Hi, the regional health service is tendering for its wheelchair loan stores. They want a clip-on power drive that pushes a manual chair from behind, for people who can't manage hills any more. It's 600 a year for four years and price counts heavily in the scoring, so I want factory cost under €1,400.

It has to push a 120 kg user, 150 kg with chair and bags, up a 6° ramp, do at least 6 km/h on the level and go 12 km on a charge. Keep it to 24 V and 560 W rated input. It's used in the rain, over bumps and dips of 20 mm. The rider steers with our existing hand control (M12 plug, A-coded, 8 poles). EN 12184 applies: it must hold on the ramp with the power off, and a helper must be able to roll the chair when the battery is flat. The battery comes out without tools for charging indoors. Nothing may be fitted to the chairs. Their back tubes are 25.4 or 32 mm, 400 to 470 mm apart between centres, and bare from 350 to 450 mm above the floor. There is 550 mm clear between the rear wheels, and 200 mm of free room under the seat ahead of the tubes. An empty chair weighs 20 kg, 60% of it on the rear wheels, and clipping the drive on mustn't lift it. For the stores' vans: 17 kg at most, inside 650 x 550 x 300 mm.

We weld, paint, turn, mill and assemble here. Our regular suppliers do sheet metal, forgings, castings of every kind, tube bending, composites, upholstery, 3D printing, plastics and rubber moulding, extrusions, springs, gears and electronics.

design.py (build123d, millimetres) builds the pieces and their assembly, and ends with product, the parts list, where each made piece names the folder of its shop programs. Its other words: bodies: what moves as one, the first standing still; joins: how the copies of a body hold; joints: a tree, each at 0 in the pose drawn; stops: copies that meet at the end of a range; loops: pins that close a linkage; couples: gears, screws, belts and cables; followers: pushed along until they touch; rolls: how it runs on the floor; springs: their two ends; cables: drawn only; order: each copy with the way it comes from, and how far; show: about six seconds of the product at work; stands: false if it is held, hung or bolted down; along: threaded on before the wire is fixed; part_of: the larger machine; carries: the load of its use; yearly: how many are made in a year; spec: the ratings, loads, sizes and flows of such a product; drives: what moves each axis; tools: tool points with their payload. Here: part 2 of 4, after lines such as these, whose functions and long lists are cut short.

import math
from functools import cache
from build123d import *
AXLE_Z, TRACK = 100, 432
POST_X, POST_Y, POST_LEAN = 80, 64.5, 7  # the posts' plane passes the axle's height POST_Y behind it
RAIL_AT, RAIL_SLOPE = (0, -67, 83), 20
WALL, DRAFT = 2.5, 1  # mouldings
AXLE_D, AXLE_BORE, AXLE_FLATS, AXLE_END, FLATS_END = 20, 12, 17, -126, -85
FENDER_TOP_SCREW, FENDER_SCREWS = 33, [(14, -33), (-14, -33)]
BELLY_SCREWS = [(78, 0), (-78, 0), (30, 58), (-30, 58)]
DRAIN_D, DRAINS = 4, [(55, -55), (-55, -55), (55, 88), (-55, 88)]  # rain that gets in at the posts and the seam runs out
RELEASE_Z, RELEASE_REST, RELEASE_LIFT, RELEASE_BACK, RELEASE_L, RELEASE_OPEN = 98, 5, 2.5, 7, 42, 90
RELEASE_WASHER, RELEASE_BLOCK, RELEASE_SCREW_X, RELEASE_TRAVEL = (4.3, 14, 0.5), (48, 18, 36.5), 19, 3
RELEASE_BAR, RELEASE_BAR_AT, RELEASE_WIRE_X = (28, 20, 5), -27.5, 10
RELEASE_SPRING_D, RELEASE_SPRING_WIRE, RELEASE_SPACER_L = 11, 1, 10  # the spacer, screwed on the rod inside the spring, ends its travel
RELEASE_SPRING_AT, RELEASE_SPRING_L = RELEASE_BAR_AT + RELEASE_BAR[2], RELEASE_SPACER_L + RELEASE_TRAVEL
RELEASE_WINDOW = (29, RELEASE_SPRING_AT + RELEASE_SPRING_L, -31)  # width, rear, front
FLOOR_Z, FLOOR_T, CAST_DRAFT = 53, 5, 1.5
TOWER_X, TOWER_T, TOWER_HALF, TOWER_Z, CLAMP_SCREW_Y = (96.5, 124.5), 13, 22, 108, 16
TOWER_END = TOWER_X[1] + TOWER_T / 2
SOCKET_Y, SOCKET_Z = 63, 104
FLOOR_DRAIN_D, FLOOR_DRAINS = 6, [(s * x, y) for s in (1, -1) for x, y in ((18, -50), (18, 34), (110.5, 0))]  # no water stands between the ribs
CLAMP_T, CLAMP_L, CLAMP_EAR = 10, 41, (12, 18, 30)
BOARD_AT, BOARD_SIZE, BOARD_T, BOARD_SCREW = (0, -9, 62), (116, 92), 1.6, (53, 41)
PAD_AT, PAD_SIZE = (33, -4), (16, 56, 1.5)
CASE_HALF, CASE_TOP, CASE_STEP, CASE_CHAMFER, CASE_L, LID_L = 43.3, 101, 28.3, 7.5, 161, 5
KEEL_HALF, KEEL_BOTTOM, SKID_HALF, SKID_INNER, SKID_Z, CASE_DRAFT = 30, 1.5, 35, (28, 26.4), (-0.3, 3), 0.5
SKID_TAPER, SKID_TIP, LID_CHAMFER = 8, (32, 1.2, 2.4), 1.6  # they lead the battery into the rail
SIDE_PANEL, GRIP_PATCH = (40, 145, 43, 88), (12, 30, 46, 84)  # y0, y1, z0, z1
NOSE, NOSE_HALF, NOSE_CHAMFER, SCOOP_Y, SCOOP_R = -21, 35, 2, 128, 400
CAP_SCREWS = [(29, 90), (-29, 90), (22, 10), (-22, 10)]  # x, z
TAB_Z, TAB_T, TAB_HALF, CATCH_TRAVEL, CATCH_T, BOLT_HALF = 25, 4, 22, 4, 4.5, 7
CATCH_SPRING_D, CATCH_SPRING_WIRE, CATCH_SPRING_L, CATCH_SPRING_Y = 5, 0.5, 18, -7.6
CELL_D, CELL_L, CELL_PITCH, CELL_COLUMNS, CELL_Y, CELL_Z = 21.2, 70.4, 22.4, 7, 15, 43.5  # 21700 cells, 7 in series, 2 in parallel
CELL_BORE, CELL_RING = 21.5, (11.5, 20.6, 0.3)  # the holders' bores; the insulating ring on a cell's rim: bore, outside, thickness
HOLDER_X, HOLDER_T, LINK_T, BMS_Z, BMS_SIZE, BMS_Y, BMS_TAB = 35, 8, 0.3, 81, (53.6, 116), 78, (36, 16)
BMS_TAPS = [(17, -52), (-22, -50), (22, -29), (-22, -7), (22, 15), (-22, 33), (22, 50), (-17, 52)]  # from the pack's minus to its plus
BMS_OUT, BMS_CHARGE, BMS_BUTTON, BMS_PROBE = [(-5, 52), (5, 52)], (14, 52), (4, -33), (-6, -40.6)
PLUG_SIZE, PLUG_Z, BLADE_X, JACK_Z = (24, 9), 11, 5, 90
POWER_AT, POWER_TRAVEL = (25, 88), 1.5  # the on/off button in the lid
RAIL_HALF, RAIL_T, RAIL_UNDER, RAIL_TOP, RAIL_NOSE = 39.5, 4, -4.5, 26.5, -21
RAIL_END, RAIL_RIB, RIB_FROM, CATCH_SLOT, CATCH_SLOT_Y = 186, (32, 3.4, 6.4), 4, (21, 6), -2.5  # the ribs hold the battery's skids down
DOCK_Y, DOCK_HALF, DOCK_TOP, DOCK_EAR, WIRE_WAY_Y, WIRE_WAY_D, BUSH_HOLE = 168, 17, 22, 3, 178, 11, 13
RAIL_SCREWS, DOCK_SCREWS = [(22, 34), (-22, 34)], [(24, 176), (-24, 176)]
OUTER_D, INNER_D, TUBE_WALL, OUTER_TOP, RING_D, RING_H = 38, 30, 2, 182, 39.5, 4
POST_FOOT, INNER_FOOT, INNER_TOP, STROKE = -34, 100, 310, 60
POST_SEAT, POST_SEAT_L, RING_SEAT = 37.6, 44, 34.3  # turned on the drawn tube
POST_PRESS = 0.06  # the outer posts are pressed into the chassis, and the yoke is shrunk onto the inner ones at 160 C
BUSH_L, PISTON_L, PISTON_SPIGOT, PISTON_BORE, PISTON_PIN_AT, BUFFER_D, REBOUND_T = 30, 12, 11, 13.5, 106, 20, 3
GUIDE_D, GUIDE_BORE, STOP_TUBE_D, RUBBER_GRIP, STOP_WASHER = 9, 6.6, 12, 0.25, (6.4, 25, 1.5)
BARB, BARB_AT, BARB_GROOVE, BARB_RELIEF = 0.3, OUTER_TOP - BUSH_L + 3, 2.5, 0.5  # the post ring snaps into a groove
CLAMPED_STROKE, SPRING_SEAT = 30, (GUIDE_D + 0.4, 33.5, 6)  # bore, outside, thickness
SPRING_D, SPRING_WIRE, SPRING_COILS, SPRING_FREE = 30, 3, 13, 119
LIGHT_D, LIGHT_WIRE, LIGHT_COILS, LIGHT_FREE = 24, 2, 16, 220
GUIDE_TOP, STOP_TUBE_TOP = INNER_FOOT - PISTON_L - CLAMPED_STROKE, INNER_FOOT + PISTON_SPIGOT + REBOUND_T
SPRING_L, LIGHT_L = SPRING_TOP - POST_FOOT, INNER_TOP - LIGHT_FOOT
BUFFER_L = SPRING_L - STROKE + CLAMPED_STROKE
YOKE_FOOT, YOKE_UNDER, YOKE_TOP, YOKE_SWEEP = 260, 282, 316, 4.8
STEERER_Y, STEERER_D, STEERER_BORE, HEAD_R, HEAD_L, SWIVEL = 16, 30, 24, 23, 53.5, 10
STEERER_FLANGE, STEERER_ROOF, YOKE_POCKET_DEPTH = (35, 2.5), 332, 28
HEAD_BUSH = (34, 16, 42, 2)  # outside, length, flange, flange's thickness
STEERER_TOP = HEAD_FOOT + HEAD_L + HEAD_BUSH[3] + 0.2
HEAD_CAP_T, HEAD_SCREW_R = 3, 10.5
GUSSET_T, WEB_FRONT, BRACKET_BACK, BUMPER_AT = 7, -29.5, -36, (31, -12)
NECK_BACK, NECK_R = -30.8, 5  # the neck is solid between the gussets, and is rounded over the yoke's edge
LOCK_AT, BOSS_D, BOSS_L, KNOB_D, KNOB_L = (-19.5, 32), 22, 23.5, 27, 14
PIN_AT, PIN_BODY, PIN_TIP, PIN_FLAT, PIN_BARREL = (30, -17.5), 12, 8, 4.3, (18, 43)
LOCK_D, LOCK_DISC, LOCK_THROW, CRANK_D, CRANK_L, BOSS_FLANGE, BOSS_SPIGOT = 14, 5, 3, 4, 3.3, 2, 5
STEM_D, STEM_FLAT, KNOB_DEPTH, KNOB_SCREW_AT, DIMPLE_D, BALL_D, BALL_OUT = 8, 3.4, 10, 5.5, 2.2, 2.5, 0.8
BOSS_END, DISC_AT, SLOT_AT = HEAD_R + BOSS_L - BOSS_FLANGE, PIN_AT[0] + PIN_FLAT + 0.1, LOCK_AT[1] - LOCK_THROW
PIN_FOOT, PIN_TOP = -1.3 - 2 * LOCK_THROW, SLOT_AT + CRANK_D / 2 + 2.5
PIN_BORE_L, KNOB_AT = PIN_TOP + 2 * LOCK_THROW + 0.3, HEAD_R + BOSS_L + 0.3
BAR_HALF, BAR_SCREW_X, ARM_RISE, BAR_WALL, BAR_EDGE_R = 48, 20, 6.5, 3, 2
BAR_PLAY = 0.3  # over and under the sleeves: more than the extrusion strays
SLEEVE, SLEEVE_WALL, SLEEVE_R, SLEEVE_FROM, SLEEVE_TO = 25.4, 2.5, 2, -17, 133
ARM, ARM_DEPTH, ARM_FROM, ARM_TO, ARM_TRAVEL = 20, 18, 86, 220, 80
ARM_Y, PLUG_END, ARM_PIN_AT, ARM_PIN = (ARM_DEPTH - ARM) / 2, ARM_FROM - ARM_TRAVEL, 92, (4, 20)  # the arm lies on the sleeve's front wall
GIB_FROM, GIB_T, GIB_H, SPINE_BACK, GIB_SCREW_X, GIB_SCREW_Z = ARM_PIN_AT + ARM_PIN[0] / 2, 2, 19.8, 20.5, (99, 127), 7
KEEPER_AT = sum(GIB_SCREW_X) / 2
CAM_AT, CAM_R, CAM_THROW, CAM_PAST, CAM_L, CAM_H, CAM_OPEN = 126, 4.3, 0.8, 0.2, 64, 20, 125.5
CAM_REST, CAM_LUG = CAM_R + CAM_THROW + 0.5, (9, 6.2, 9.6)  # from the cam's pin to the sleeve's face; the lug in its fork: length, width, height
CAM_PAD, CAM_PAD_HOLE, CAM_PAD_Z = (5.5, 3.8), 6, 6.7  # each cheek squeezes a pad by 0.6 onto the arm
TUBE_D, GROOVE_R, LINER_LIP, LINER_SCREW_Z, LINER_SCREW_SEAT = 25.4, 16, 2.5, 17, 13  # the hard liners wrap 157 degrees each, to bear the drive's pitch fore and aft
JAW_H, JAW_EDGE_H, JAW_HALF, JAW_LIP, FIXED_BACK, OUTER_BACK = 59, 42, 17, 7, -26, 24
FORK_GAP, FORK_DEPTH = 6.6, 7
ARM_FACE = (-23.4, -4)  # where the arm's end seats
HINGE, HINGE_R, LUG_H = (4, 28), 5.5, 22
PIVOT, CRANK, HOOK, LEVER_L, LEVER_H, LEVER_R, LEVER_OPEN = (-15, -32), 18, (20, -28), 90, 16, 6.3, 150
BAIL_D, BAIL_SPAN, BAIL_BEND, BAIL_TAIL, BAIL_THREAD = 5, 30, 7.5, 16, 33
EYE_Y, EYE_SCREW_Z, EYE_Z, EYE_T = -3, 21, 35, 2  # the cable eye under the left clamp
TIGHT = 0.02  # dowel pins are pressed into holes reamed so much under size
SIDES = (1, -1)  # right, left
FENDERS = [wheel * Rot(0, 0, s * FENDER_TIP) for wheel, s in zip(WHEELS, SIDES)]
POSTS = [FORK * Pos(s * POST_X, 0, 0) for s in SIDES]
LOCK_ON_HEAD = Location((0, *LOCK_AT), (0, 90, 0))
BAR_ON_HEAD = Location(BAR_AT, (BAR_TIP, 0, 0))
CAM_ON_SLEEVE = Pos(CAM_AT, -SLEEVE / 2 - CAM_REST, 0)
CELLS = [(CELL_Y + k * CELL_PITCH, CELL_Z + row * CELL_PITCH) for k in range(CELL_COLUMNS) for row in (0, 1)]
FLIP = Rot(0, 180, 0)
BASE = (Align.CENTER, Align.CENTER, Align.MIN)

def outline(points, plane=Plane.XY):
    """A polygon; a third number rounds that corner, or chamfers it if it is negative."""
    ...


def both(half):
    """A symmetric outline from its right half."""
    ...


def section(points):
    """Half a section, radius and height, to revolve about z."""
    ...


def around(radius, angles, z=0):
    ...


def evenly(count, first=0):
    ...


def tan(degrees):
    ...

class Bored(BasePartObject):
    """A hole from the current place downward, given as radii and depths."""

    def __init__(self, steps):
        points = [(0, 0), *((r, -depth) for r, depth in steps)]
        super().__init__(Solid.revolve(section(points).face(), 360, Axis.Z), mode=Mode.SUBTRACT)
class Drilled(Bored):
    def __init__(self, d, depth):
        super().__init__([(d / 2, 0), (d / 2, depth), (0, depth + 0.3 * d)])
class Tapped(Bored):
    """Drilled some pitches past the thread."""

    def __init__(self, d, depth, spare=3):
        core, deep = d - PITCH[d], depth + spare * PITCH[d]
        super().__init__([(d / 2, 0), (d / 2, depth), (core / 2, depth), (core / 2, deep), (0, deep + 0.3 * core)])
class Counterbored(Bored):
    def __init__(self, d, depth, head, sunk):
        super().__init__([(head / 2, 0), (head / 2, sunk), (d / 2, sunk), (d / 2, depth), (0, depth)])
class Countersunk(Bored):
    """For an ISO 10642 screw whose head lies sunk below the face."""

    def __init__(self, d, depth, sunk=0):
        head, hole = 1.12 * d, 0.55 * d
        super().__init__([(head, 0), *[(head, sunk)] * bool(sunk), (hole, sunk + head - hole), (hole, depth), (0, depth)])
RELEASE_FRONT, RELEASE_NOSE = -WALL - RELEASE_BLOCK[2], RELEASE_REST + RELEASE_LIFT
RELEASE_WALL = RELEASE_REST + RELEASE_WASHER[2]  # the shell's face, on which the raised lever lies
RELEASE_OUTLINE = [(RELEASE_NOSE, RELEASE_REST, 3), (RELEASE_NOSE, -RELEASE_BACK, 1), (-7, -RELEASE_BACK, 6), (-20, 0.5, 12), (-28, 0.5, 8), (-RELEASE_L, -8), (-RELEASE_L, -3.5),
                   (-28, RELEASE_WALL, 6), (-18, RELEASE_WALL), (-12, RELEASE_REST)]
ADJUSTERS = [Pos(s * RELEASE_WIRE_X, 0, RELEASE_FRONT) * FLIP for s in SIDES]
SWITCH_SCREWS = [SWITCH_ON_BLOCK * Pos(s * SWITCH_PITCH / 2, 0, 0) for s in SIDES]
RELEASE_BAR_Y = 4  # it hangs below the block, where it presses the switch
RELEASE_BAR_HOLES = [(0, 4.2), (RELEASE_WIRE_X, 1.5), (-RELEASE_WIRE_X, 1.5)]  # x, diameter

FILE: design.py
def release_window():
    width, rear, front = RELEASE_WINDOW
    return outline(both([(width / 2, front, 3.5), (width / 2, rear, 3.5)]), Plane.XZ)


def make_release_block():
    """The sheaths bear on its front and the cam on its back, so that the shell carries none of the pull."""
    with BuildPart() as block:
        with Locations((0, 0, RELEASE_FRONT)):
            Box(*RELEASE_BLOCK, align=BASE)
        extrude(release_window(), RELEASE_BLOCK[1], both=True, mode=Mode.SUBTRACT)
        with Locations((0, 0, -WALL)):
            Drilled(4.2, -WALL - RELEASE_WINDOW[1])
        with Locations(*[(s * RELEASE_SCREW_X, 0, -WALL) for s in SIDES]):
            Tapped(4, 9)
        with Locations(Pos(0, 0, RELEASE_FRONT) * FLIP):
            Drilled(9, RELEASE_WINDOW[2] - RELEASE_FRONT)  # passes the rod's spacer and nut
        with Locations(*ADJUSTERS):
            Tapped(5, RELEASE_WINDOW[2] - RELEASE_FRONT + 0.5)
        with Locations(*SWITCH_SCREWS):
            Tapped(2, 4.2, 2)
    return block.part


def make_release_bar():
    with BuildPart() as bar:
        with Locations((0, RELEASE_BAR_Y, 0)):
            Box(*RELEASE_BAR, align=BASE)
        for x, d in RELEASE_BAR_HOLES:
            with Locations((x, 0, RELEASE_BAR[2])):
                Drilled(d, RELEASE_BAR[2])
    return bar.part


def release_casting():
    with BuildPart() as lever:
        add(blade(RELEASE_OUTLINE, CAM_H, RELEASE_L - 0.1))
        fork = [(-5, -4.5), (4.5, -4.5), (4.5, -2), (RELEASE_NOSE + 1, -2), (RELEASE_NOSE + 1, RELEASE_WALL), (-5, RELEASE_WALL)]  # its step meets the rod at a quarter turn
        extrude(outline(fork), FORK_GAP / 2, both=True, mode=Mode.SUBTRACT)
    return lever.part


def make_release_lever():
    with BuildPart() as lever:
        add(release_casting())
        Cylinder((4 - TIGHT) / 2, CAM_H, mode=Mode.SUBTRACT)
    return lever.part


def make_release_spring():
    return coil(RELEASE_SPRING_D, RELEASE_SPRING_WIRE, RELEASE_SPRING_L)


# ---- Chassis
CHASSIS_PLAN = both([(70, -63, 8), (70, -TOWER_HALF - 3, 5), (TOWER_END + 4, -TOWER_HALF - 3, 2), (TOWER_END + 4, TOWER_HALF + 3, 2), (105.5, TOWER_HALF + 3, 5), (105.5, 91, 25), (54.5, 91, 20), (54.5, 67, 3)])
BOARD_SCREWS = [(BOARD_AT[0] + i * BOARD_SCREW[0], BOARD_AT[1] + j * BOARD_SCREW[1]) for i in SIDES for j in SIDES]
CLAMP_SCREWS = [(x, y) for x in TOWER_X for y in (CLAMP_SCREW_Y, -CLAMP_SCREW_Y)]
SOCKET_CORE = (15, 70)  # radius and floor of the cored pocket that the post's bore starts from


RIBS = [(66, -7, 5, 106, 70), (0, -59.5, 132, 5, 65), (0, 45, 128, 7, 78), (96.5, 31, 7, 26, 92), (96, 18, 60, 6, 82), (96, -18, 60, 6, 82)]  # x, y, length, width, top


@cache
def chassis_casting(stock=0):
    """The casting, with stock on its towers, bosses and pads."""
    spread = 2 * (TOWER_Z - FLOOR_Z) * tan(CAST_DRAFT)
    lumps = [(*rib, 1.5) for rib in RIBS]
    lumps += [(x + more / 2, 0, TOWER_T + more + spread, 2 * TOWER_HALF + spread, TOWER_Z + stock, 4.5) for x, more in zip(TOWER_X, (0, 1.5))]
    lumps += [(POST_X, SOCKET_Y, 47 + spread, 52 + spread, SOCKET_Z, 24)]
    lumps += [(BOARD_AT[0] + PAD_AT[0], BOARD_AT[1] + PAD_AT[1], PAD_SIZE[0] + 2, PAD_SIZE[1] + 2, BOARD_AT[2] - PAD_SIZE[2] + stock, 3)]
    with BuildPart() as casting:
        extrude(outline(CHASSIS_PLAN, Plane.XY.offset(FLOOR_Z)), FLOOR_T, taper=CAST_DRAFT)
        for x, y, length, width, top, corner in lumps:
            with BuildSketch(Plane.XY.offset(FLOOR_Z + 1)):
                with Locations((x, y), (-x, y)) if x else Locations((0, y)):
                    RectangleRounded(length, width, corner)
            extrude(amount=top - FLOOR_Z - 1, taper=CAST_DRAFT)
        for places, r, top in ((BOARD_SCREWS, 3.7, BOARD_AT[2] + stock), (BELLY_SCREWS, 6, 69)):
            with Locations(*[(x, y, FLOOR_Z + 1) for x, y in places]):
                Cone(r + (top - FLOOR_Z) * tan(3), r, top - FLOOR_Z - 1, align=BASE)
        with Locations(*[(s * POST_X, SOCKET_Y, SOCKET_CORE[1]) for s in SIDES]):
            Cone(SOCKET_CORE[0], SOCKET_CORE[0] + 1, SOCKET_Z - SOCKET_CORE[1], align=BASE, mode=Mode.SUBTRACT)
    return casting.part


def make_chassis():
    with BuildPart() as chassis:
        add(chassis_casting())
        with Locations(*[(s * (TOWER_END + 5), 0, FLOOR_Z) for s in SIDES]):
            Box(10, 60, 60, align=BASE, mode=Mode.SUBTRACT)
        with Locations((0, 0, AXLE_Z - AXLE_FLATS / 2)):
            Box(2 * TOWER_END, AXLE_D + 0.04, AXLE_D, align=BASE, mode=Mode.SUBTRACT)  # both axle seats in one cut
        with Locations(*[(s * x, y, TOWER_Z) for s in SIDES for x, y in CLAMP_SCREWS]):
            Tapped(6, 14)
        with Locations(*[(x, y, BOARD_AT[2]) for x, y in BOARD_SCREWS]):
            Tapped(3, BOARD_AT[2] - FLOOR_Z)
        with Locations(*[Pos(x, y, FLOOR_Z) * FLIP for x, y in BELLY_SCREWS]):
            Tapped(5, 11)
        with Locations(*[fender * Pos(x, y, FLATS_END) for fender in FENDERS for x, y in FENDER_SCREWS]):
            Tapped(4, 11.1, 1.6)
        with Locations(*[post * Pos(0, 0, POST_FOOT) for post in POSTS]):
            Cylinder((POST_SEAT - POST_PRESS) / 2, 50, align=BASE, mode=Mode.SUBTRACT)
            Tapped(6, 15)
        with Locations(*[Pos(x, y, FLOOR_Z) * FLIP for x, y in FLOOR_DRAINS]):
            Drilled(FLOOR_DRAIN_D, FLOOR_T + 0.6)
    return chassis.part


def make_axle_clamp():
    with BuildPart() as clamp:
        with BuildSketch():
            RectangleRounded(CLAMP_L, 2 * TOWER_HALF, 3, align=(Align.MAX, Align.CENTER))
        extrude(amount=CLAMP_T)
        with BuildSketch():
            RectangleRounded(*CLAMP_EAR[:2], 1, align=(Align.MAX, Align.CENTER))  # the ear carries the fender
        extrude(amount=CLAMP_EAR[2])
        with Locations(*[(x - TOWER_END, y, CLAMP_T) for x, y in CLAMP_SCREWS]):
            Drilled(6.6, CLAMP_T)
        with Locations((TOWER_X[0] - TOWER_END, 0, CLAMP_T)):
            Tapped(6, CLAMP_T)
        with Locations(Location((0, 0, FENDER_TOP_SCREW - AXLE_FLATS / 2), (0, 90, 0))):
            Tapped(4, CLAMP_EAR[0])
    return clamp.part


def make_controller():
    with BuildPart() as board:
        with BuildSketch():
            RectangleRounded(*BOARD_SIZE, 3)
            with GridLocations(2 * BOARD_SCREW[0], 2 * BOARD_SCREW[1], 2, 2):
                Circle(1.6, mode=Mode.SUBTRACT)
        extrude(amount=BOARD_T)
    return board.part


def make_thermal_pad():
    with BuildPart() as pad:
        Box(*PAD_SIZE, align=BASE)
    return pad.part


# ---- Battery
def case_section(inset, y):
    """The case in section; it grows toward its open end."""
    g = y * tan(CASE_DRAFT) - inset
    return outline(both([(KEEL_HALF + g, KEEL_BOTTOM - g), (KEEL_HALF + g, CASE_STEP - g - 0.25 * (inset < 1)), (CASE_HALF + g, CASE_STEP - g),
                         (CASE_HALF + g, CASE_TOP - CASE_CHAMFER + 0.41 * g), (CASE_HALF - CASE_CHAMFER + 0.41 * g, CASE_TOP + g)]), Plane.XZ.offset(-y))


def along_rail(places, y):
    """Places whose z points down the rail, out of the battery's nose."""
    return [Location((x, y, z), (90, 0, 0)) for x, z in places]


def skid(s, y, half, low, high):
    inner = SKID_INNER[0] + (SKID_INNER[1] - SKID_INNER[0]) * y / CASE_L
    return outline([(s * inner, low), (s * half, low + 0.15), (s * half, high - 0.15), (s * inner, high)], Plane.XZ.offset(-y))


def make_battery_case():
    with BuildPart() as flank:
        side = Location((CASE_HALF, 0, 0), (0, 0, -CASE_DRAFT)) * Location(Plane.YZ)
        y0, y1, z0, z1 = SIDE_PANEL
        with BuildSketch(side * Pos((y0 + y1) / 2, (z0 + z1) / 2, 0.1)):
            Rectangle(y1 - y0, z1 - z0)
        extrude(amount=-1.1, taper=35)
        y0, y1, z0, z1 = GRIP_PATCH
        with BuildSketch(side * Pos((y0 + y1) / 2, (z0 + z1) / 2, 0.1)):
            with GridLocations((y1 - y0) / 5, 1, 6, 1):
                Rectangle(1.6, z1 - z0)
        extrude(amount=-0.5, taper=25)
    with BuildPart() as case:
        loft([case_section(0, y) for y in (0, CASE_L)], ruled=True)
        for s in SIDES:  # skids
            loft([skid(s, 0, SKID_HALF, *SKID_Z), skid(s, CASE_L - SKID_TAPER, SKID_HALF, *SKID_Z), skid(s, CASE_L, *SKID_TIP)], ruled=True)
        loft([case_section(WALL, y) for y in (WALL, CASE_L)], ruled=True, mode=Mode.SUBTRACT)
        add([flank.part, mirror(flank.part, Plane.YZ, mode=Mode.PRIVATE)], mode=Mode.SUBTRACT)
        with Locations(Location((0, SCOOP_Y, CASE_TOP + SCOOP_Y * tan(CASE_DRAFT) + SCOOP_R - 1), (0, 90, 0))):
            Sphere(SCOOP_R, mode=Mode.SUBTRACT)
        with Locations(*along_rail(CAP_SCREWS, 13.5)):
            Cone(2.9, 3.1, 12, align=BASE)
        with Locations(*along_rail(CAP_SCREWS, 11.5)):
            Cone(1.08, 1.2, 11.5, align=BASE, mode=Mode.SUBTRACT)
    return case.part


def make_battery_lid():
    end = CASE_L + LID_L
    with BuildPart() as lid:
        loft([case_section(0, CASE_L), case_section(0.08, end - 2), case_section(LID_CHAMFER, end)], ruled=True)
        loft([case_section(WALL + 0.15, CASE_L), case_section(WALL + 0.2, CASE_L - 1.5)], ruled=True)  # the tongue locates it for welding
        loft([case_section(3.75, CASE_L - 1.5), case_section(3.9, end - WALL)], ruled=True, mode=Mode.SUBTRACT)
        with Locations(*along_rail([(0, PLUG_Z)], end)):
            Box(PLUG_SIZE[0] + 0.2, PLUG_SIZE[1] + 0.2, WALL, align=BASE, mode=Mode.SUBTRACT)
        with Locations(*along_rail([(0, JACK_Z)], end)):
            Cylinder(4.1, WALL, align=BASE, mode=Mode.SUBTRACT)
        with Locations(*along_rail([POWER_AT], end)):
            Cylinder(6.1, WALL, align=BASE, mode=Mode.SUBTRACT)
    return lid.part


NOSE_SIDE = [(0, KEEL_BOTTOM), (-2, KEEL_BOTTOM + 0.04), (NOSE + 3, 6), (NOSE, 34), (NOSE, 85), (-12, 95.5), (-6, CASE_TOP - 0.2), (0, CASE_TOP)]  # y, z
NOSE_ROOM = [(0, 4), (NOSE + 5.3, 8), (NOSE + WALL, 34.2), (NOSE + WALL, 84), (-10.2, 93.7), (-5, CASE_TOP - 2.7), (0, CASE_TOP - WALL)]


def nose_form(inset):
    """The end cap as a solid, or the room inside it."""
    flank = lambda y, half, low, top: outline(both([(half, low), (half, top - CASE_CHAMFER + 0.6 * inset), (half - CASE_CHAMFER + 0.6 * inset, top)]), Plane.XZ.offset(-y))
    with BuildPart() as form:
        extrude(outline(NOSE_ROOM if inset else NOSE_SIDE, Plane.YZ), NOSE_HALF, both=True)
        extrude(outline(both([(NOSE_HALF - inset + NOSE * tan(DRAFT), NOSE, -NOSE_CHAMFER), (NOSE_HALF - inset, 0)])), CASE_TOP, dir=(0, 0, 1), mode=Mode.INTERSECT)
        loft([flank(0, CASE_HALF - 1.1 * inset, CASE_STEP + inset, CASE_TOP - 0.1 - inset), flank(-9 + inset, 39 - 0.6 * inset, CASE_STEP + 0.3 + inset, 97.5 - 0.7 * inset)], ruled=True)
    return form.part


def make_battery_cap():
    spring_top, guide = TAB_Z + TAB_T / 2 + CATCH_SPRING_L, -CATCH_T - 0.6
    with BuildPart() as inside:  # screw wells, and the ribs that cage the catch's spring
        with Locations(*along_rail(CAP_SCREWS, 0)):
            Cone(4.6, 5, -NOSE, align=BASE)
        for x, z, width, height, y in ((3.5, spring_top - 6, 1.2, 13, guide), (-3.5, spring_top - 6, 1.2, 13, guide), (0, spring_top + 0.7, 8.2, 1.4, guide), (0, spring_top - 6, 1.2, 13, CATCH_SPRING_Y - 2.8)):
            with BuildSketch(along_rail([(x, z)], y)[0]):
                Rectangle(width, height)
            extrude(amount=y - NOSE, taper=-CASE_DRAFT)
        add(nose_form(0), mode=Mode.INTERSECT)
    with BuildPart() as cap:
        add(nose_form(0))
        add(nose_form(WALL), mode=Mode.SUBTRACT)
        add(inside.part)
        with Locations(*along_rail(CAP_SCREWS, -WALL)):
            Cone(3, 3.3, -NOSE, align=BASE, mode=Mode.SUBTRACT)
            Cylinder(1.6, 2 * WALL, mode=Mode.SUBTRACT)
        with Locations(*along_rail([(0, TAB_Z + CATCH_TRAVEL / 2)], -12)):
            Box(2 * TAB_HALF + 0.6, TAB_T + CATCH_TRAVEL, 10, align=BASE, mode=Mode.SUBTRACT)
        with Locations(*along_rail([(0, 17)], -12)):
            Box(24, 14, 10, align=BASE, mode=Mode.SUBTRACT)  # room for a finger under the tab
        with Locations(*along_rail([(0, 3)], 0)):
            Box(2 * BOLT_HALF + 0.6, 6, -guide, align=BASE, mode=Mode.SUBTRACT)
    return cap.part

def make_catch():
    back, front, low, high = -0.3, -0.3 - CATCH_T, TAB_Z - TAB_T / 2, TAB_Z + TAB_T / 2
    with BuildPart() as catch:
        extrude(outline(both([(BOLT_HALF, -3.5), (BOLT_HALF, 8), (12, 13), (12, low), (TAB_HALF, low), (TAB_HALF, high), (8, high), (8, 44)]), Plane.XZ.offset(-back)), CATCH_T, dir=(0, -1, 0))
        with BuildSketch(along_rail([(0, TAB_Z)], front)[0]):
            Rectangle(2 * TAB_HALF, TAB_T)
        extrude(amount=front - NOSE + 3, taper=CASE_DRAFT)
        loft([outline(both([(half, foot), (half, TAB_Z)]), Plane.XZ.offset(-y)) for half, foot, y in ((1.3, 11, front), (1, low, NOSE))], ruled=True)  # the rib under the tab
        with BuildSketch(along_rail([(0, TAB_Z)], back)[0]):
            RectangleRounded(11, 32, 2)
        extrude(amount=2.2, taper=DRAFT, mode=Mode.SUBTRACT)  # cored out
        extrude(outline([(back, 0.4), (back, -3.5), (front + 0.6, -3.5)], Plane.YZ), BOLT_HALF, both=True, mode=Mode.SUBTRACT)  # lead-in: it rides up onto the rail
    return catch.part


def coil(d, wire, length):
    with BuildPart() as spring:
        Cylinder(d / 2, length, align=BASE)
        Cylinder(d / 2 - wire, length, align=BASE, mode=Mode.SUBTRACT)
    return spring.part


def make_catch_spring():
    return coil(CATCH_SPRING_D, CATCH_SPRING_WIRE, CATCH_SPRING_L)


def make_cell_holder():
    first, last, reach = CELLS[0], CELLS[-1], CELL_D / 2 + 1.6
    ledge = lambda y: CASE_STEP + WALL + 0.03 - y * tan(CASE_DRAFT)
    with BuildPart() as holder:
        extrude(outline([(y, ledge(y), 12) for y in (first[0] - reach, last[0] + reach)] + [(y, last[1] + reach, 12) for y in (last[0] + reach, first[0] - reach)], Plane.YZ), HOLDER_T, taper=DRAFT)
        with BuildSketch(Plane.YZ):
            with Locations(*[(BMS_Y + s * BMS_TAB[0], BMS_Z - 0.2) for s in SIDES]):
                RectangleRounded(BMS_TAB[1] + 5, 8, 1.5)  # ears for the board's tabs
        extrude(amount=HOLDER_T, taper=DRAFT)
        between = [CELL_Y + (k + 0.5) * CELL_PITCH for k in range(CELL_COLUMNS - 1)]
        middle = CELL_Z + CELL_PITCH / 2
        for places, r in ((CELLS, CELL_BORE / 2), ([(y, middle) for y in between], 3.7), ([(y, middle + s * 20) for y in between for s in SIDES] + [(first[0] - 8.4, middle), (last[0] + 8.4, middle)], 2)):
            with Locations(*[Location((0, y, z), (0, 90, 0)) for y, z in places]):
                Cone(r, r + HOLDER_T * tan(DRAFT), HOLDER_T, align=BASE, mode=Mode.SUBTRACT)
        with BuildSketch(Plane.YZ.offset(HOLDER_T)):
            with Locations(*[(BMS_Y + s * BMS_TAB[0], BMS_Z + BOARD_T / 2) for s in SIDES]):
                Rectangle(BMS_TAB[1] + 0.4, BOARD_T + 0.3)
        extrude(amount=-HOLDER_T, taper=CASE_DRAFT, mode=Mode.SUBTRACT)
    return holder.part


def make_cell():
    with BuildPart() as cell:
        r, end, rim = CELL_D / 2, CELL_L / 2, CELL_L / 2 - CELL_RING[2]
        revolve(section([(0, -end), (r, -end, 0.5), (r, rim, 0.5), (7.5, rim), (7.5, end - 0.8), (5.5, end - 0.8), (5.5, end), (0, end)]), Axis.Z)  # IEC 21700
    return cell.part


def make_cell_probe():
    """A film thermistor, stuck on a cell."""
    with BuildPart() as probe:
        revolve(tube(CELL_D + 1, CELL_D, -12.5, 12.5).rotate(Axis.Z, -15), Axis.Z, 30)
    return probe.part


def link_outline(columns):
    """A strip over one or two pairs of cells, with a tag for its lead."""
    half, high = (columns - 1) * CELL_PITCH / 2 + 5, CELL_PITCH / 2 + 5
    with BuildSketch() as sketch:
        add(outline(both([(half, -high, 2), (half, high, 1), (3, high), (3, high + 7, 1)])))
        if columns > 1:
            RectangleRounded(CELL_PITCH - 10, CELL_PITCH - 10, 2, mode=Mode.SUBTRACT)
    return sketch.sketch


def make_cell_link():
    with BuildPart() as link:
        extrude(link_outline(2), LINK_T)
    return link.part


def make_end_link():
    with BuildPart() as link:
        extrude(link_outline(1), LINK_T)
    return link.part


BMS_EDGE = [(BMS_SIZE[0] / 2, -BMS_SIZE[1] / 2), *[(x, s * BMS_TAB[0] + way * BMS_TAB[1] / 2) for s in (-1, 1) for way, pair in ((-1, (BMS_SIZE[0] / 2, 33)), (1, (33, BMS_SIZE[0] / 2))) for x in pair], (BMS_SIZE[0] / 2, BMS_SIZE[1] / 2)]


def make_battery_board():
    with BuildPart() as board:
        extrude(outline(both([(x, y, 0.6) for x, y in BMS_EDGE])), BOARD_T)
        with Locations(*[(x, y, BOARD_T) for x, y in (BMS_TAPS[0], BMS_TAPS[-1], *BMS_OUT)]):
            Drilled(2.8, BOARD_T)  # the heavy leads' holes
    return board.part


RAIL_SECTION = both([(RAIL_HALF, RAIL_UNDER, 4), (RAIL_HALF, RAIL_TOP, 1), (RAIL_HALF - RAIL_T, RAIL_TOP, 1), (RAIL_HALF - RAIL_T, RAIL_RIB[2]), (RAIL_RIB[0], RAIL_RIB[2], 0.5),
                     (RAIL_RIB[0], RAIL_RIB[1], 0.5), (RAIL_HALF - RAIL_T, RAIL_RIB[1]), (RAIL_HALF - RAIL_T, RAIL_UNDER + RAIL_T)])


def make_rail():
    inner, floor = RAIL_HALF - RAIL_T, RAIL_UNDER + RAIL_T
    with BuildPart() as rail:
        extrude(outline(RAIL_SECTION, Plane.XZ.offset(-RAIL_END)), RAIL_END - RAIL_NOSE, dir=(0, -1, 0))
        split(bisect_by=Plane((0, RAIL_NOSE, RAIL_UNDER), z_dir=(0, 1, -tan(RAIL_SLOPE))))  # upright on the body's front
        extrude(outline(both([(inner, RAIL_NOSE), (inner, RIB_FROM, 3)]), Plane.XY.offset(floor)), RAIL_TOP, dir=(0, 0, 1), mode=Mode.SUBTRACT)
        with BuildSketch(Plane.XY.offset(RAIL_UNDER)):
            with Locations((0, CATCH_SLOT_Y)):
                SlotOverall(*CATCH_SLOT)
        extrude(amount=RAIL_T, mode=Mode.SUBTRACT)
        with Locations(*[(x, y, floor) for x, y in RAIL_SCREWS]):
            Countersunk(4, RAIL_T)
        with Locations(*[(x, y, floor) for x, y in DOCK_SCREWS]):
            Drilled(4.5, RAIL_T)
        with Locations((0, WIRE_WAY_Y, floor)):
            Drilled(WIRE_WAY_D, RAIL_T)
    return rail.part


def make_dock():
    floor = RAIL_UNDER + RAIL_T
    box = lambda inset: outline(both([(DOCK_HALF - inset, DOCK_Y + inset, 3 - inset), (DOCK_HALF - inset, RAIL_END + 0.5 - inset, 3 - inset)]), Plane.XY.offset(floor))
    with BuildPart() as dock:
        extrude(box(0), DOCK_TOP - floor, taper=DRAFT)
        with BuildSketch(Plane.XY.offset(floor)):
            with Locations((0, DOCK_SCREWS[0][1])):
                SlotCenterToCenter(2 * DOCK_SCREWS[0][0], 10)
        extrude(amount=DOCK_EAR, taper=DRAFT)
        extrude(box(2), DOCK_TOP - floor - 2, taper=DRAFT, mode=Mode.SUBTRACT)
        extrude(outline(both([(PLUG_SIZE[0] / 2 + 0.4, floor), (PLUG_SIZE[0] / 2 + 0.1, PLUG_Z + PLUG_SIZE[1] / 2 + 0.1)]), Plane.XZ.offset(-DOCK_Y - 3)), 4, dir=(0, -1, 0), mode=Mode.SUBTRACT)
        with Locations(*[(x, y, floor) for x, y in DOCK_SCREWS]):
            Cylinder(2.25, DOCK_EAR, align=BASE, mode=Mode.SUBTRACT)
    return dock.part


def make_battery_socket():
    """Blade socket for two poles and, between them, the wake line; z runs into the battery from the lid's face."""
    with BuildPart() as socket:
        Box(*PLUG_SIZE, 16, align=BASE)
        with Locations((0, 0, WALL)):
            Box(PLUG_SIZE[0] + 6, PLUG_SIZE[1] + 4, 2, align=BASE)
        with GridLocations(BLADE_X, 1, 3, 1):
            Box(1.05, 6.4, 10, align=BASE, mode=Mode.SUBTRACT)
        with BuildSketch():
            with GridLocations(BLADE_X, 1, 3, 1):
                Rectangle(3, 8.3)
        extrude(amount=2, taper=26, mode=Mode.SUBTRACT)  # funnels, which catch a blade that comes 1.2 aside
    return socket.part


def make_dock_plug():
    """Its mate, with a groove that slides up into the dock's wall."""
    foot, top, wall = RAIL_UNDER + RAIL_T + 0.05 - PLUG_Z, PLUG_SIZE[1] / 2, CASE_L + LID_L - DOCK_Y
    with BuildPart() as plug:
        for z0, z1, more in ((wall + 0.1, 0, 1.5), (wall - 2.4, wall + 0.1, 0), (wall - 6, wall - 2.4, 1.5)):
            extrude(outline(both([(PLUG_SIZE[0] / 2 + more, foot), (PLUG_SIZE[0] / 2 + more, top + more)]), Plane.XY.offset(z0)), z1 - z0)
        with Locations(*[(s * BLADE_X, 0, 0) for s in SIDES]):
            Box(1, 6, 9, align=BASE)
        Box(1, 4, 9, align=BASE)  # the wake line's blade
        chamfer(plug.faces().group_by(Axis.Z)[-1].edges(), 0.35)
    return plug.part


# ---- Posts
def tube(outside, bore, low, high, lead=0):
    edge = [-lead] * bool(lead)
    return section([(bore / 2, low, *edge), (outside / 2, low, *edge), (outside / 2, high, *edge), (bore / 2, high, *edge)])


OUTER_BORE, INNER_BORE = OUTER_D - 2 * TUBE_WALL, INNER_D - 2 * TUBE_WALL
PISTON_PINS = [Location((s * (INNER_D / 2 + 1), 0, PISTON_PIN_AT), (0, 90 * s, 0)) for s in SIDES]


def make_outer_post():
    step, floor = POST_FOOT + POST_SEAT_L, OUTER_TOP - BUSH_L - 1
    with BuildPart() as post:
        revolve(section([(OUTER_BORE / 2, POST_FOOT, -0.4), (POST_SEAT / 2, POST_FOOT, -0.4), (POST_SEAT / 2, step), (OUTER_D / 2, step + 0.5), (OUTER_D / 2, OUTER_TOP, -0.4),
                         (RING_SEAT / 2, OUTER_TOP, -0.4), (RING_SEAT / 2, floor), (OUTER_BORE / 2, floor - 0.5)]), Axis.Z)
        revolve(tube(RING_SEAT + 2 * BARB + 0.2, OUTER_BORE - 1, BARB_AT + 0.3 - BARB_GROOVE, BARB_AT + 0.3), Axis.Z, mode=Mode.SUBTRACT)
    return post.part


def make_inner_post():
    with BuildPart() as post:
        revolve(tube(INNER_D, INNER_BORE, INNER_FOOT, INNER_TOP, 0.4), Axis.Z)
        with Locations(*PISTON_PINS):
            Drilled(3 - TIGHT, 5)
    return post.part


def make_post_ring():
    bore, seat, foot, top = INNER_D / 2 + 0.1, RING_SEAT / 2 + 0.04, OUTER_TOP - BUSH_L, OUTER_TOP + RING_H
    barb = [(seat - 0.4, foot), (RING_SEAT / 2 + BARB, BARB_AT - 0.6), (RING_SEAT / 2 + BARB, BARB_AT), (seat, BARB_AT)]
    wiper_groove = [(bore, top - 1), (bore + 1.1, top - 1), (bore + 1.1, top - 3), (bore, top - 3)]  # for a 1.5 O-ring
    relief = [(bore, foot + 9), (bore + BARB_RELIEF, foot + 8), (bore + BARB_RELIEF, foot)]  # lets the barb give way round the inner post
    with BuildPart() as ring:
        revolve(section([*barb, (seat, OUTER_TOP), (RING_D / 2, OUTER_TOP), (RING_D / 2, top, -0.8), (bore, top), *wiper_groove, *relief]), Axis.Z)
    return ring.part


def make_piston():
    bore, spigot, top = PISTON_BORE / 2, INNER_BORE / 2 - 0.1, INNER_FOOT + PISTON_SPIGOT
    with BuildPart() as piston:
        revolve(section([(bore, INNER_FOOT - PISTON_L), (OUTER_BORE / 2 - 0.15, INNER_FOOT - PISTON_L, -0.6), (OUTER_BORE / 2 - 0.15, INNER_FOOT), (spigot, INNER_FOOT), (spigot, top, -0.6), (bore, top)]), Axis.Z)
        with Locations(*PISTON_PINS):
            Drilled(3, 13)
    return piston.part


def make_post_spring():
    return coil(SPRING_D, SPRING_WIRE, SPRING_L)


def make_light_spring():
    """It stands on the stop washer inside the inner post, which guides it."""
    return coil(LIGHT_D, LIGHT_WIRE, LIGHT_L)


def make_spring_seat():
    return ring(*SPRING_SEAT)


def make_guide_tube():
    return ring(GUIDE_BORE, GUIDE_D, GUIDE_TOP - POST_FOOT)


def make_stop_tube():
    """Its lower end holds the main spring's seat down, and the piston passes over it."""
    return ring(GUIDE_BORE, STOP_TUBE_D, STOP_TUBE_TOP - GUIDE_TOP)


def make_buffer():
    return ring(GUIDE_D - RUBBER_GRIP, BUFFER_D, BUFFER_L)


# ---- Yoke and bracket
YOKE_POCKET = [(39, -6, 5), (59, -7.5, 5), (59, 18, 5), (39, 24, 5)]
YOKE_DRAINS = [Location((s * 49, 27, YOKE_TOP - YOKE_POCKET_DEPTH + DRAIN_D / 2 + 0.2), (-90, 0, 0)) for s in SIDES]
LOCK_HOLE, LOCK_HOLE_DEPTH = Pos(PIN_AT[0], STEERER_Y + PIN_AT[1], YOKE_TOP), 7


def make_yoke():
    front, socket = STEERER_Y - HEAD_R, (INNER_D - POST_PRESS) / 2
    with BuildPart() as yoke:
        with BuildSketch(Plane.XY.offset(YOKE_UNDER)) as beam:
            add(outline(both([(0, front, 60), (POST_X, front - POST_X * tan(YOKE_SWEEP)), (POST_X, 16), (0, STEERER_Y + HEAD_R + 1, HEAD_R)])))
            with Locations(*[(s * POST_X, 0) for s in SIDES]):
                Circle(OUTER_D / 2)
            fillet([v for v in beam.vertices() if POST_X - OUTER_D / 2 < abs(v.X) < POST_X and abs(v.Y) > 1], 8)
        extrude(amount=YOKE_TOP - YOKE_UNDER)
        fillet(yoke.faces().sort_by(Axis.Z)[-1].edges(), 3)
        with Locations(*[Location((s * POST_X, 0, YOKE_FOOT), (0, 0, 90 + 90 * s)) for s in SIDES]):
            Cylinder(OUTER_D / 2, YOKE_UNDER - YOKE_FOOT, align=BASE)
        with Locations(*[Pos(s * POST_X, 0, YOKE_FOOT) * FLIP for s in SIDES]):
            Bored([(socket + 0.5, 0), (socket, 0.5), (socket, INNER_TOP - YOKE_FOOT), (0, INNER_TOP - YOKE_FOOT)])
        with Locations(Pos(0, STEERER_Y, YOKE_UNDER) * FLIP):
            Counterbored(STEERER_D, YOKE_TOP - YOKE_UNDER, STEERER_FLANGE[0] + 0.4, STEERER_FLANGE[1])
        for s in SIDES:
            extrude(outline([(s * x, y, r) for x, y, r in YOKE_POCKET], Plane.XY.offset(YOKE_TOP)), YOKE_POCKET_DEPTH, dir=(0, 0, -1), mode=Mode.SUBTRACT)
        with Locations(*YOKE_DRAINS):
            Drilled(DRAIN_D, 9)
        with Locations(LOCK_HOLE):
            Bored([(PIN_TIP / 2 + 0.4, 0), (PIN_TIP / 2, 0.4), (PIN_TIP / 2, LOCK_HOLE_DEPTH), (0, LOCK_HOLE_DEPTH + 0.3 * PIN_TIP)])
    return yoke.part


def make_steerer():
    r, flange = STEERER_D / 2, YOKE_UNDER + STEERER_FLANGE[1]
    with BuildPart() as steerer:
        revolve(section([(STEERER_BORE / 2, YOKE_UNDER), (STEERER_FLANGE[0] / 2, YOKE_UNDER), (STEERER_FLANGE[0] / 2, flange), (r + 0.04, flange), (r + 0.04, YOKE_TOP - 1), (r - 0.02, YOKE_TOP),
                         (r - 0.02, STEERER_TOP, -0.6), (0, STEERER_TOP), (0, STEERER_ROOF + 0.3 * STEERER_BORE), (STEERER_BORE / 2, STEERER_ROOF)]), Axis.Z)
        with Locations(*around(HEAD_SCREW_R, evenly(4, 45), STEERER_TOP)):
            Tapped(4, 9)
    return steerer.part


def make_head_cap():
    with BuildPart() as cap:
        revolve(section([(0, 0), (HEAD_BUSH[2] / 2, 0), (HEAD_BUSH[2] / 2, HEAD_CAP_T, -1.5), (0, HEAD_CAP_T)]), Axis.Z)
        with Locations(*around(HEAD_SCREW_R, evenly(4, 45), HEAD_CAP_T)):
            Drilled(4.3, HEAD_CAP_T)
    return cap.part


def bar_outline(wall, y, top=None):
    """The crossbar's shallow vee, round the sleeves."""
    half = SLEEVE / 2 / math.cos(math.radians(ARM_RISE)) + BAR_PLAY + wall
    low, high = -BAR_SCREW_X * tan(ARM_RISE), (BAR_HALF - BAR_SCREW_X) * tan(ARM_RISE)
    over = half if top is None else top - half
    return outline(both([(0, low - half, 60), (BAR_HALF, high - half), (BAR_HALF, high + over), (0, low + over, 60)]), Plane.XZ.offset(-y))


@cache
def bracket_casting(stock=0):
    """The casting, with stock on the head tube's ends."""
    back, rearward = SLEEVE / 2, (BAR_ON_HEAD * Pos(0, 1, 0)).position - BAR_ON_HEAD.position
    throat = [(NECK_BACK, -20), (NECK_BACK, 0, NECK_R), (0, 0)]
    with BuildPart() as neck:
        extrude(BAR_ON_HEAD * bar_outline(BAR_WALL, back), 35, dir=rearward)
        Box(2 * HEAD_R, 200, 100, mode=Mode.INTERSECT)
    with BuildPart() as shelf:
        extrude(BAR_ON_HEAD * bar_outline(BAR_WALL, back, 4), 35, dir=rearward)
        with Locations((0, BRACKET_BACK - 2, -40)):
            Box(2 * BAR_HALF, 4, 40, align=BASE)  # carries the bumpers
        with Locations(*[BAR_ON_HEAD * Pos(s * BAR_SCREW_X, back + 15, -7) for s in SIDES]):
            Box(12, 28, 28)  # round the crossbar's screws
        extrude(BAR_ON_HEAD * bar_outline(BAR_WALL, back, 60), 35, dir=rearward, mode=Mode.INTERSECT)
        add(neck.part)
        extrude(outline(both([(BAR_HALF, -70), (BAR_HALF, -47), (BUMPER_AT[0] + 8, BRACKET_BACK), (HEAD_R, BRACKET_BACK), (HEAD_R, NECK_BACK)])), 45, both=True, mode=Mode.INTERSECT)
    with BuildPart() as casting:
        with Locations((0, 0, -stock)):
            Cylinder(HEAD_R, HEAD_L + 2 * stock, align=BASE)
        for s in SIDES:
            extrude(outline([(0, HEAD_L), (-20, HEAD_L, 3), (-58, 3.4), (-52.5, -20), *throat], Plane.YZ.offset(s * (HEAD_R - GUSSET_T / 2))), GUSSET_T / 2, both=True)
        extrude(outline([(0, 46), (-22, 46), (WEB_FRONT, 37, 6), (WEB_FRONT, 9, 6), (-42, 2), (-42, -20), *throat], Plane.YZ), HEAD_R - 1, both=True)  # the web between the gussets
        with Locations(LOCK_ON_HEAD * Pos(0, 0, HEAD_R - 1)):
            Cylinder(BOSS_D / 2, BOSS_END - HEAD_R + 1, align=BASE)
        with BuildSketch():
            SlotCenterPoint((HEAD_R, PIN_AT[1]), PIN_AT, PIN_BARREL[0])  # guides the lock's pin
        extrude(amount=PIN_BARREL[1])
        extrude(BAR_ON_HEAD * bar_outline(BAR_WALL, back), 5.5, dir=rearward)
        add(shelf.part)
        Cylinder(HEAD_BUSH[0] / 2 - stock, 3 * HEAD_L, mode=Mode.SUBTRACT)
    return casting.part


BAR_FRONT = -SLEEVE / 2 - BAR_WALL
BAR_SCREWS = [Location((s * BAR_SCREW_X, BAR_FRONT, 0), (90, 0, 0)) for s in SIDES]
BAR_THREADS = [BAR_ON_HEAD * screw * Pos(0, 0, BAR_FRONT - SLEEVE / 2) for screw in BAR_SCREWS]
LOCK_BORE_L, DETENT = BOSS_END - DISC_AT + 1.4, Location((0, 0, DISC_AT + LOCK_DISC / 2), (-90, 0, 0))  # the ball plunger's z points out to the rear


def make_bracket():
    with BuildPart() as bracket:
        add(bracket_casting())
        with Locations(Pos(*PIN_AT) * FLIP):
            Counterbored(PIN_BODY - 0.2, PIN_BORE_L + 0.6, PIN_BODY, PIN_BORE_L)  # reamed, with room under the reamer
        with Locations(LOCK_ON_HEAD * Pos(0, 0, BOSS_END)):
            Drilled(LOCK_D, LOCK_BORE_L)
        with Locations(LOCK_ON_HEAD * DETENT * Pos(0, 0, BOSS_D / 2)):
            Tapped(4, 5, 0.1)
        with Locations(*BAR_THREADS):
            Tapped(6, 13.5)
    return bracket.part


DISC_R, STEM_END = LOCK_D / 2 - 0.03, KNOB_AT + KNOB_DEPTH - 1
LOCK_SECTION = [(0, DISC_AT), (DISC_R, DISC_AT), (DISC_R, DISC_AT + LOCK_DISC, -0.3), (STEM_D / 2 - 0.02, DISC_AT + LOCK_DISC), (STEM_D / 2 - 0.02, STEM_END, -0.5), (0, STEM_END)]
DIMPLES = [Rot(0, 0, a) * DETENT * Pos(0, 0, DISC_R) for a in (0, 180)]
PIN_SECTION = [(0, PIN_FOOT), (PIN_TIP / 2 - 0.7, PIN_FOOT), (PIN_TIP / 2 - 0.02, PIN_FOOT + 1.5), (PIN_TIP / 2 - 0.02, -1.5), (PIN_BODY / 2 - 0.02, -1.5, -0.3), (PIN_BODY / 2 - 0.02, PIN_TOP, -0.5), (0, PIN_TOP)]
FLAT_FROM, SLOT_END = LOCK_AT[1] - LOCK_D / 2 - 2 * LOCK_THROW - 0.5, LOCK_AT[0] - PIN_AT[1]
KNOB_SCREW, KNOB_MARK = Location((0, KNOB_D / 2, KNOB_SCREW_AT), (-90, 0, 0)), (4, 9.5, 1, 0.4)  # the mark: from, to, width, depth


def make_lock_bolt():
    """The knob's shaft. Its crank stands at dead centre both locked and free, where a ball drops into a dimple."""
    with BuildPart() as bolt:
        revolve(section(LOCK_SECTION), Axis.Z)
        with Locations((LOCK_THROW, 0, DISC_AT - CRANK_L)):
            Cylinder(CRANK_D / 2 - 0.03, CRANK_L, align=BASE)
        with Locations(*DIMPLES):
            Bored([(DIMPLE_D / 2, 0), (0, DIMPLE_D / 2)])
        with Locations((0, STEM_FLAT + 1, KNOB_AT + KNOB_SCREW_AT)):
            Box(STEM_D, 2, 5, mode=Mode.SUBTRACT)  # for the knob's set screw
    return bolt.part


def make_lock_pin():
    """The crank runs in its slot, whose closed end stops the knob at both dead centres."""
    with BuildPart() as pin:
        revolve(section(PIN_SECTION), Axis.Z)
        with Locations((PIN_FLAT + 2, 0, FLAT_FROM)):
            Box(4, PIN_BODY, PIN_TOP, align=BASE, mode=Mode.SUBTRACT)  # the crank's disc lies on this flat and keeps the pin from turning
        with BuildSketch(Plane.YZ.offset(PIN_FLAT)):
            SlotCenterPoint((PIN_BODY / 2, SLOT_AT), (SLOT_END, SLOT_AT), CRANK_D)
        extrude(amount=-CRANK_L - 0.2, mode=Mode.SUBTRACT)
    return pin.part


def make_lock_sleeve():
    """Pressed into the boss, it bears the shaft and keeps it in."""
    spigot, bore = LOCK_D / 2 + 0.03, STEM_D / 2 + 0.05
    with BuildPart() as sleeve:
        revolve(section([(bore, -BOSS_SPIGOT), (spigot, -BOSS_SPIGOT, -0.4), (spigot, 0), (BOSS_D / 2, 0), (BOSS_D / 2, BOSS_FLANGE, -0.5), (bore, BOSS_FLANGE)]), Axis.Z)
    return sleeve.part


def make_lock_knob():
    with BuildPart() as knob:
        revolve(section([(0, 0), (KNOB_D / 2, 0, -1), (KNOB_D / 2, KNOB_L, 3), (0, KNOB_L)]), Axis.Z)
        with Locations(FLIP):
            Drilled(STEM_D, KNOB_DEPTH)
        with Locations(KNOB_SCREW):
            Tapped(4, 11.5, 0.5)
        with BuildSketch(Plane.XY.offset(KNOB_L)):
            SlotCenterPoint((sum(KNOB_MARK[:2]) / 2, 0), (KNOB_MARK[1], 0), KNOB_MARK[2])
        extrude(amount=-KNOB_MARK[3], mode=Mode.SUBTRACT)  # it points down when the head is locked
    return knob.part


# ---- Crossbar and arms
def make_crossbar():
    """It is laid over the sleeves and drawn down on them before it is welded to the bracket; the seams' roots take up what the sleeves stray."""
    with BuildPart() as bar:
        extrude(bar_outline(BAR_WALL, BAR_FRONT), SLEEVE / 2 - BAR_FRONT, dir=(0, 1, 0))
        fillet([edge for edge in bar.faces().sort_by(Axis.Y)[0].edges() if abs(edge.center().X) < BAR_HALF - 1], BAR_EDGE_R)
        extrude(bar_outline(0, BAR_FRONT + BAR_WALL), 2 * SLEEVE, dir=(0, 1, 0), mode=Mode.SUBTRACT)
        with Locations(*BAR_SCREWS):
            Drilled(6.6, BAR_WALL)
    return bar.part


LUG_FRONT, BORE_HALF = -SLEEVE / 2 - CAM_LUG[2], SLEEVE / 2 - SLEEVE_WALL
SLEEVE_SIDE = [(LUG_FRONT, CAM_LUG[1] / 2), (-SLEEVE / 2, CAM_LUG[1] / 2), (-SLEEVE / 2, SLEEVE / 2, SLEEVE_R), (SPINE_BACK, SLEEVE / 2, SLEEVE_R)]  # y, z
SLEEVE_SECTION = [(y, -z, *r) for y, z, *r in SLEEVE_SIDE] + SLEEVE_SIDE[::-1]
SLEEVE_BORE = [(-ARM / 2, -BORE_HALF), (2 * BORE_HALF - ARM / 2, -BORE_HALF), (2 * BORE_HALF - ARM / 2, BORE_HALF), (-ARM / 2, BORE_HALF)]
SLEEVE_HOLE = Location((0, -SLEEVE / 2, 0), (90, 0, 0))
PAD_HOLES = [Location((CAM_AT + CAM_PAST, -SLEEVE / 2, s * CAM_PAD_Z), (90, 0, 0)) for s in SIDES]
GIB_SCREWS = [Location((x, SPINE_BACK, s * GIB_SCREW_Z), (-90, 0, 0)) for x in GIB_SCREW_X for s in SIDES]
KEEPER, SPINE_WALL = Location((KEEPER_AT, SPINE_BACK, 0), (-90, 0, 0)), SPINE_BACK - SLEEVE_BORE[1][0]


def make_sleeve():
    """An extrusion, whose front rib is milled away but for the cam's lug, and whose thick back but for the gib's screws."""
    with BuildPart() as sleeve:
        with BuildSketch(Plane.YZ.offset(SLEEVE_FROM)):
            add(outline(SLEEVE_SECTION))
            add(outline(SLEEVE_BORE), mode=Mode.SUBTRACT)
        extrude(amount=SLEEVE_TO - SLEEVE_FROM)
        for x0, x1, y0, y1 in ((SLEEVE_FROM, CAM_AT - CAM_LUG[0] / 2, LUG_FRONT, -SLEEVE / 2), (CAM_AT + CAM_LUG[0] / 2, SLEEVE_TO, LUG_FRONT, -SLEEVE / 2), (SLEEVE_FROM, ARM_PIN_AT, SLEEVE / 2, SPINE_BACK)):
            with Locations(((x0 + x1) / 2, (y0 + y1) / 2, 0)):
                Box(x1 - x0, y1 - y0, SLEEVE, mode=Mode.SUBTRACT)
        with Locations(CAM_ON_SLEEVE):
            Cylinder(2.03, CAM_LUG[1], mode=Mode.SUBTRACT)
        with Locations(SLEEVE_HOLE):
            Drilled(6.6, SLEEVE)
        with Locations(*PAD_HOLES):
            Drilled(CAM_PAD_HOLE, (SLEEVE - ARM) / 2)
        with Locations(*GIB_SCREWS):
            Tapped(6, SPINE_WALL)
        with Locations(KEEPER):
            Tapped(4, SPINE_WALL)
    return sleeve.part


def make_gib():
    """The keeper screw's tip stands in its hole, and the arm's pin stops on its inner end."""
    with BuildPart() as gib:
        with BuildSketch():
            with Locations(((GIB_FROM + SLEEVE_TO) / 2 - KEEPER_AT, 0)):
                RectangleRounded(SLEEVE_TO - GIB_FROM, GIB_H, 1)
            Circle(2.1, mode=Mode.SUBTRACT)
        extrude(amount=GIB_T)
    return gib.part


def make_cam_pad():
    with BuildPart() as pad:
        Cylinder(CAM_PAD[0] / 2, CAM_PAD[1], align=BASE)
    return pad.part


def make_sleeve_plug():
    """The crossbar's screw clamps through it."""
    with BuildPart() as plug:
        with BuildSketch(Plane.YZ.offset(SLEEVE_FROM)):
            RectangleRounded(ARM, ARM, 0.5)
        extrude(amount=PLUG_END - SLEEVE_FROM)
        with Locations(Location((0, -ARM / 2, 0), (90, 0, 0))):
            Drilled(7, ARM)
    return plug.part


ARM_END, ARM_PIN_HOLE = Location((ARM_TO, 0, 0), (0, 90 + ARM_RISE, 0)), Location((ARM_PIN_AT, ARM_DEPTH / 2, 0), (-90, 0, 0))


def make_arm():
    with BuildPart() as arm:
        with BuildSketch(Plane.YZ.offset(ARM_FROM)):
            RectangleRounded(ARM_DEPTH, ARM, 0.5)
        extrude(amount=ARM_TO - ARM_FROM + 5)
        split(bisect_by=Plane(ARM_END), keep=Keep.BOTTOM)  # the jaw stands upright on it
        with Locations(ARM_PIN_HOLE):
            Drilled(ARM_PIN[0] - TIGHT, ARM_DEPTH)
    return arm.part

def blade(points, height, length):
    """A lever from its outline, with a round tip."""
    with BuildPart() as lever:
        extrude(outline(points), height / 2, both=True)
        extrude(outline([(10, -height / 2), (10, height / 2), (-length, height / 2, height / 2 - 1), (-length, -height / 2, height / 2 - 1)], Plane.XZ), 20, both=True, mode=Mode.INTERSECT)
    return lever.part


CAM_OUTLINE = [(3.6, 0), (3, -3.6, 2.5), (-14, -3.6, 20), (-36, 1.6, 30), (-50, 1.6, 16), (-CAM_L, -4), (-CAM_L, -0.3), (-50.5, CAM_REST, 18), (-35, CAM_REST, 20), (-13, 2.8, 12), (0, 3.6)]


def cam_casting():
    """A quarter turn lets the pads go by 0.6, and more beyond; shut, its blade lies on the sleeve."""
    with BuildPart() as lever:
        add(blade(CAM_OUTLINE, CAM_H, CAM_L - 0.1))
        with Locations((CAM_PAST, CAM_THROW, 0)):  # shut, it lies 14 degrees past its high point
            Cylinder(CAM_R, CAM_H)
        Box(14, 14, FORK_GAP, mode=Mode.SUBTRACT)
    return lever.part


def make_cam_lever():
    with BuildPart() as lever:
        add(cam_casting())
        Cylinder((4 - TIGHT) / 2, CAM_H, mode=Mode.SUBTRACT)
    return lever.part


# ---- Clamps
def jaw_shell(back):
    """A half shell whose back lies at x = back, flared at both ends to guide the tube in."""
    s, top, edge = math.copysign(1, back), JAW_H / 2, JAW_EDGE_H / 2
    with BuildPart() as shell:
        extrude(outline([(s * JAW_LIP, -JAW_HALF), (back - s * 7, -JAW_HALF, 5), (back, -10, 6), (back, 10, 6), (back - s * 7, JAW_HALF, 5), (s * JAW_LIP, JAW_HALF)]), top, both=True)
        extrude(outline(both([(5.5, -top, 13), (JAW_HALF + 1, -edge + 1.5), (JAW_HALF + 1, edge - 1.5), (5.5, top, 13)]), Plane.YZ), 40, both=True, mode=Mode.INTERSECT)
        extrude(outline([(0, -edge + 8), (back - s * 9, -top - 1), (back + s, -top - 1, 7), (back + s, top + 1, 7), (back - s * 9, top + 1), (0, edge - 8)], Plane.XZ), 40, both=True, mode=Mode.INTERSECT)
        flare = section([(0, -top), (GROOVE_R + 1, -top), (GROOVE_R, 3 - top), (GROOVE_R, top - 3), (GROOVE_R + 1, top), (0, top)])
        add(Solid.revolve(flare.face(), 360, Axis.Z).rotate(Axis.Z, 90 + 90 * s), mode=Mode.SUBTRACT)
    return shell.part


def liner_screws(s, x):
    """Places on the jaw at the side s, whose z points to the tube."""
    return [Location((s * x, 0, i * LINER_SCREW_Z), (0, -90 * s, 0)) for i in SIDES]


def fixed_jaw_casting():
    px, py = PIVOT
    heel = [(Rot(0, 0, LEVER_OPEN) * Pos(-FORK_DEPTH, y, 0)).position for y in (-3, -LEVER_R)]
    with BuildPart() as jaw:
        add(jaw_shell(FIXED_BACK))
        with BuildSketch():
            Polygon((-20, 15), (-9, 15), (HINGE[0] + 2, HINGE[1] - 5), (HINGE[0] - 3, HINGE[1] + 4.5), align=None)
            with Locations(HINGE):
                Circle(HINGE_R)
        extrude(amount=LUG_H / 2, both=True)
        extrude(outline([(FIXED_BACK, -14), (FIXED_BACK, py + LEVER_R), (px - 5.5, py + LEVER_R), (px - 4.5, py + LEVER_R + 0.4), (-JAW_LIP, py + LEVER_R + 0.4), (-JAW_LIP, -16)]), LEVER_H / 2, both=True)  # the closed lever rests on it
        with BuildSketch():
            Polygon((px - 5.5, py + 7), (px - 5.5, py), (px + 2, py - 5), *[(px + p.X, py + p.Y) for p in heel], (-JAW_LIP, py + 7), align=None)  # its heel stops the open lever
            with Locations(PIVOT):
                Circle(5.5)
        extrude(amount=FORK_GAP / 2 - 0.25, both=True)
        with BuildSketch(Plane.YZ.offset(FIXED_BACK)):
            with Locations((ARM_FACE[1], 0)):
                RectangleRounded(ARM_DEPTH + 6, ARM + 6, 3)
        extrude(amount=6)
        with Locations((FIXED_BACK, ARM_FACE[1], 0)):
            Box(2 * (ARM_FACE[0] - FIXED_BACK), ARM_DEPTH + 0.5, ARM + 1.3, mode=Mode.SUBTRACT)  # locates the arm for welding
    return jaw.part


def make_fixed_jaw():
    with BuildPart() as jaw:
        add(fixed_jaw_casting())
        with Locations(HINGE, PIVOT):
            Cylinder(2.53, LUG_H, mode=Mode.SUBTRACT)
        with Locations(Location((FIXED_BACK, EYE_Y, EYE_SCREW_Z), (0, -90, 0))):
            Tapped(4, 12)
        with Locations(*liner_screws(-1, GROOVE_R - 1)):
            Tapped(3, 12)
    return jaw.part


def outer_jaw_casting():
    hx, hy = HOOK
    with BuildPart() as jaw:
        add(jaw_shell(OUTER_BACK))
        with BuildSketch(*[Plane.XY.offset(z) for z in (-JAW_EDGE_H / 2, LUG_H / 2 + 0.3)]):
            Polygon((9, 14), (18, 13), (HINGE[0] + 4.5, HINGE[1] + 3), (HINGE[0] - 2, HINGE[1] - 5), align=None)
            with Locations(HINGE):
                Circle(HINGE_R)
        extrude(amount=(JAW_EDGE_H - LUG_H) / 2 - 0.3)
        with BuildSketch():
            add(outline([(10, -15), (11, hy - 6, 2), (OUTER_BACK, hy - 6, 2), (OUTER_BACK, hy), (hx, hy + 3.5), (19, -13)]))
            SlotCenterPoint((hx + 3, hy + 3), HOOK, BAIL_D + 0.1, mode=Mode.SUBTRACT)  # the hook; its lip keeps the bail from being knocked off
        extrude(amount=7.5, both=True)
        for width, height, depth in ((13, 44, 1.5), (7, 28, 3.5)):
            with BuildSketch(Plane.YZ.offset(OUTER_BACK)):
                RectangleRounded(width, height, 3)
            extrude(amount=-depth, mode=Mode.SUBTRACT)
    return jaw.part
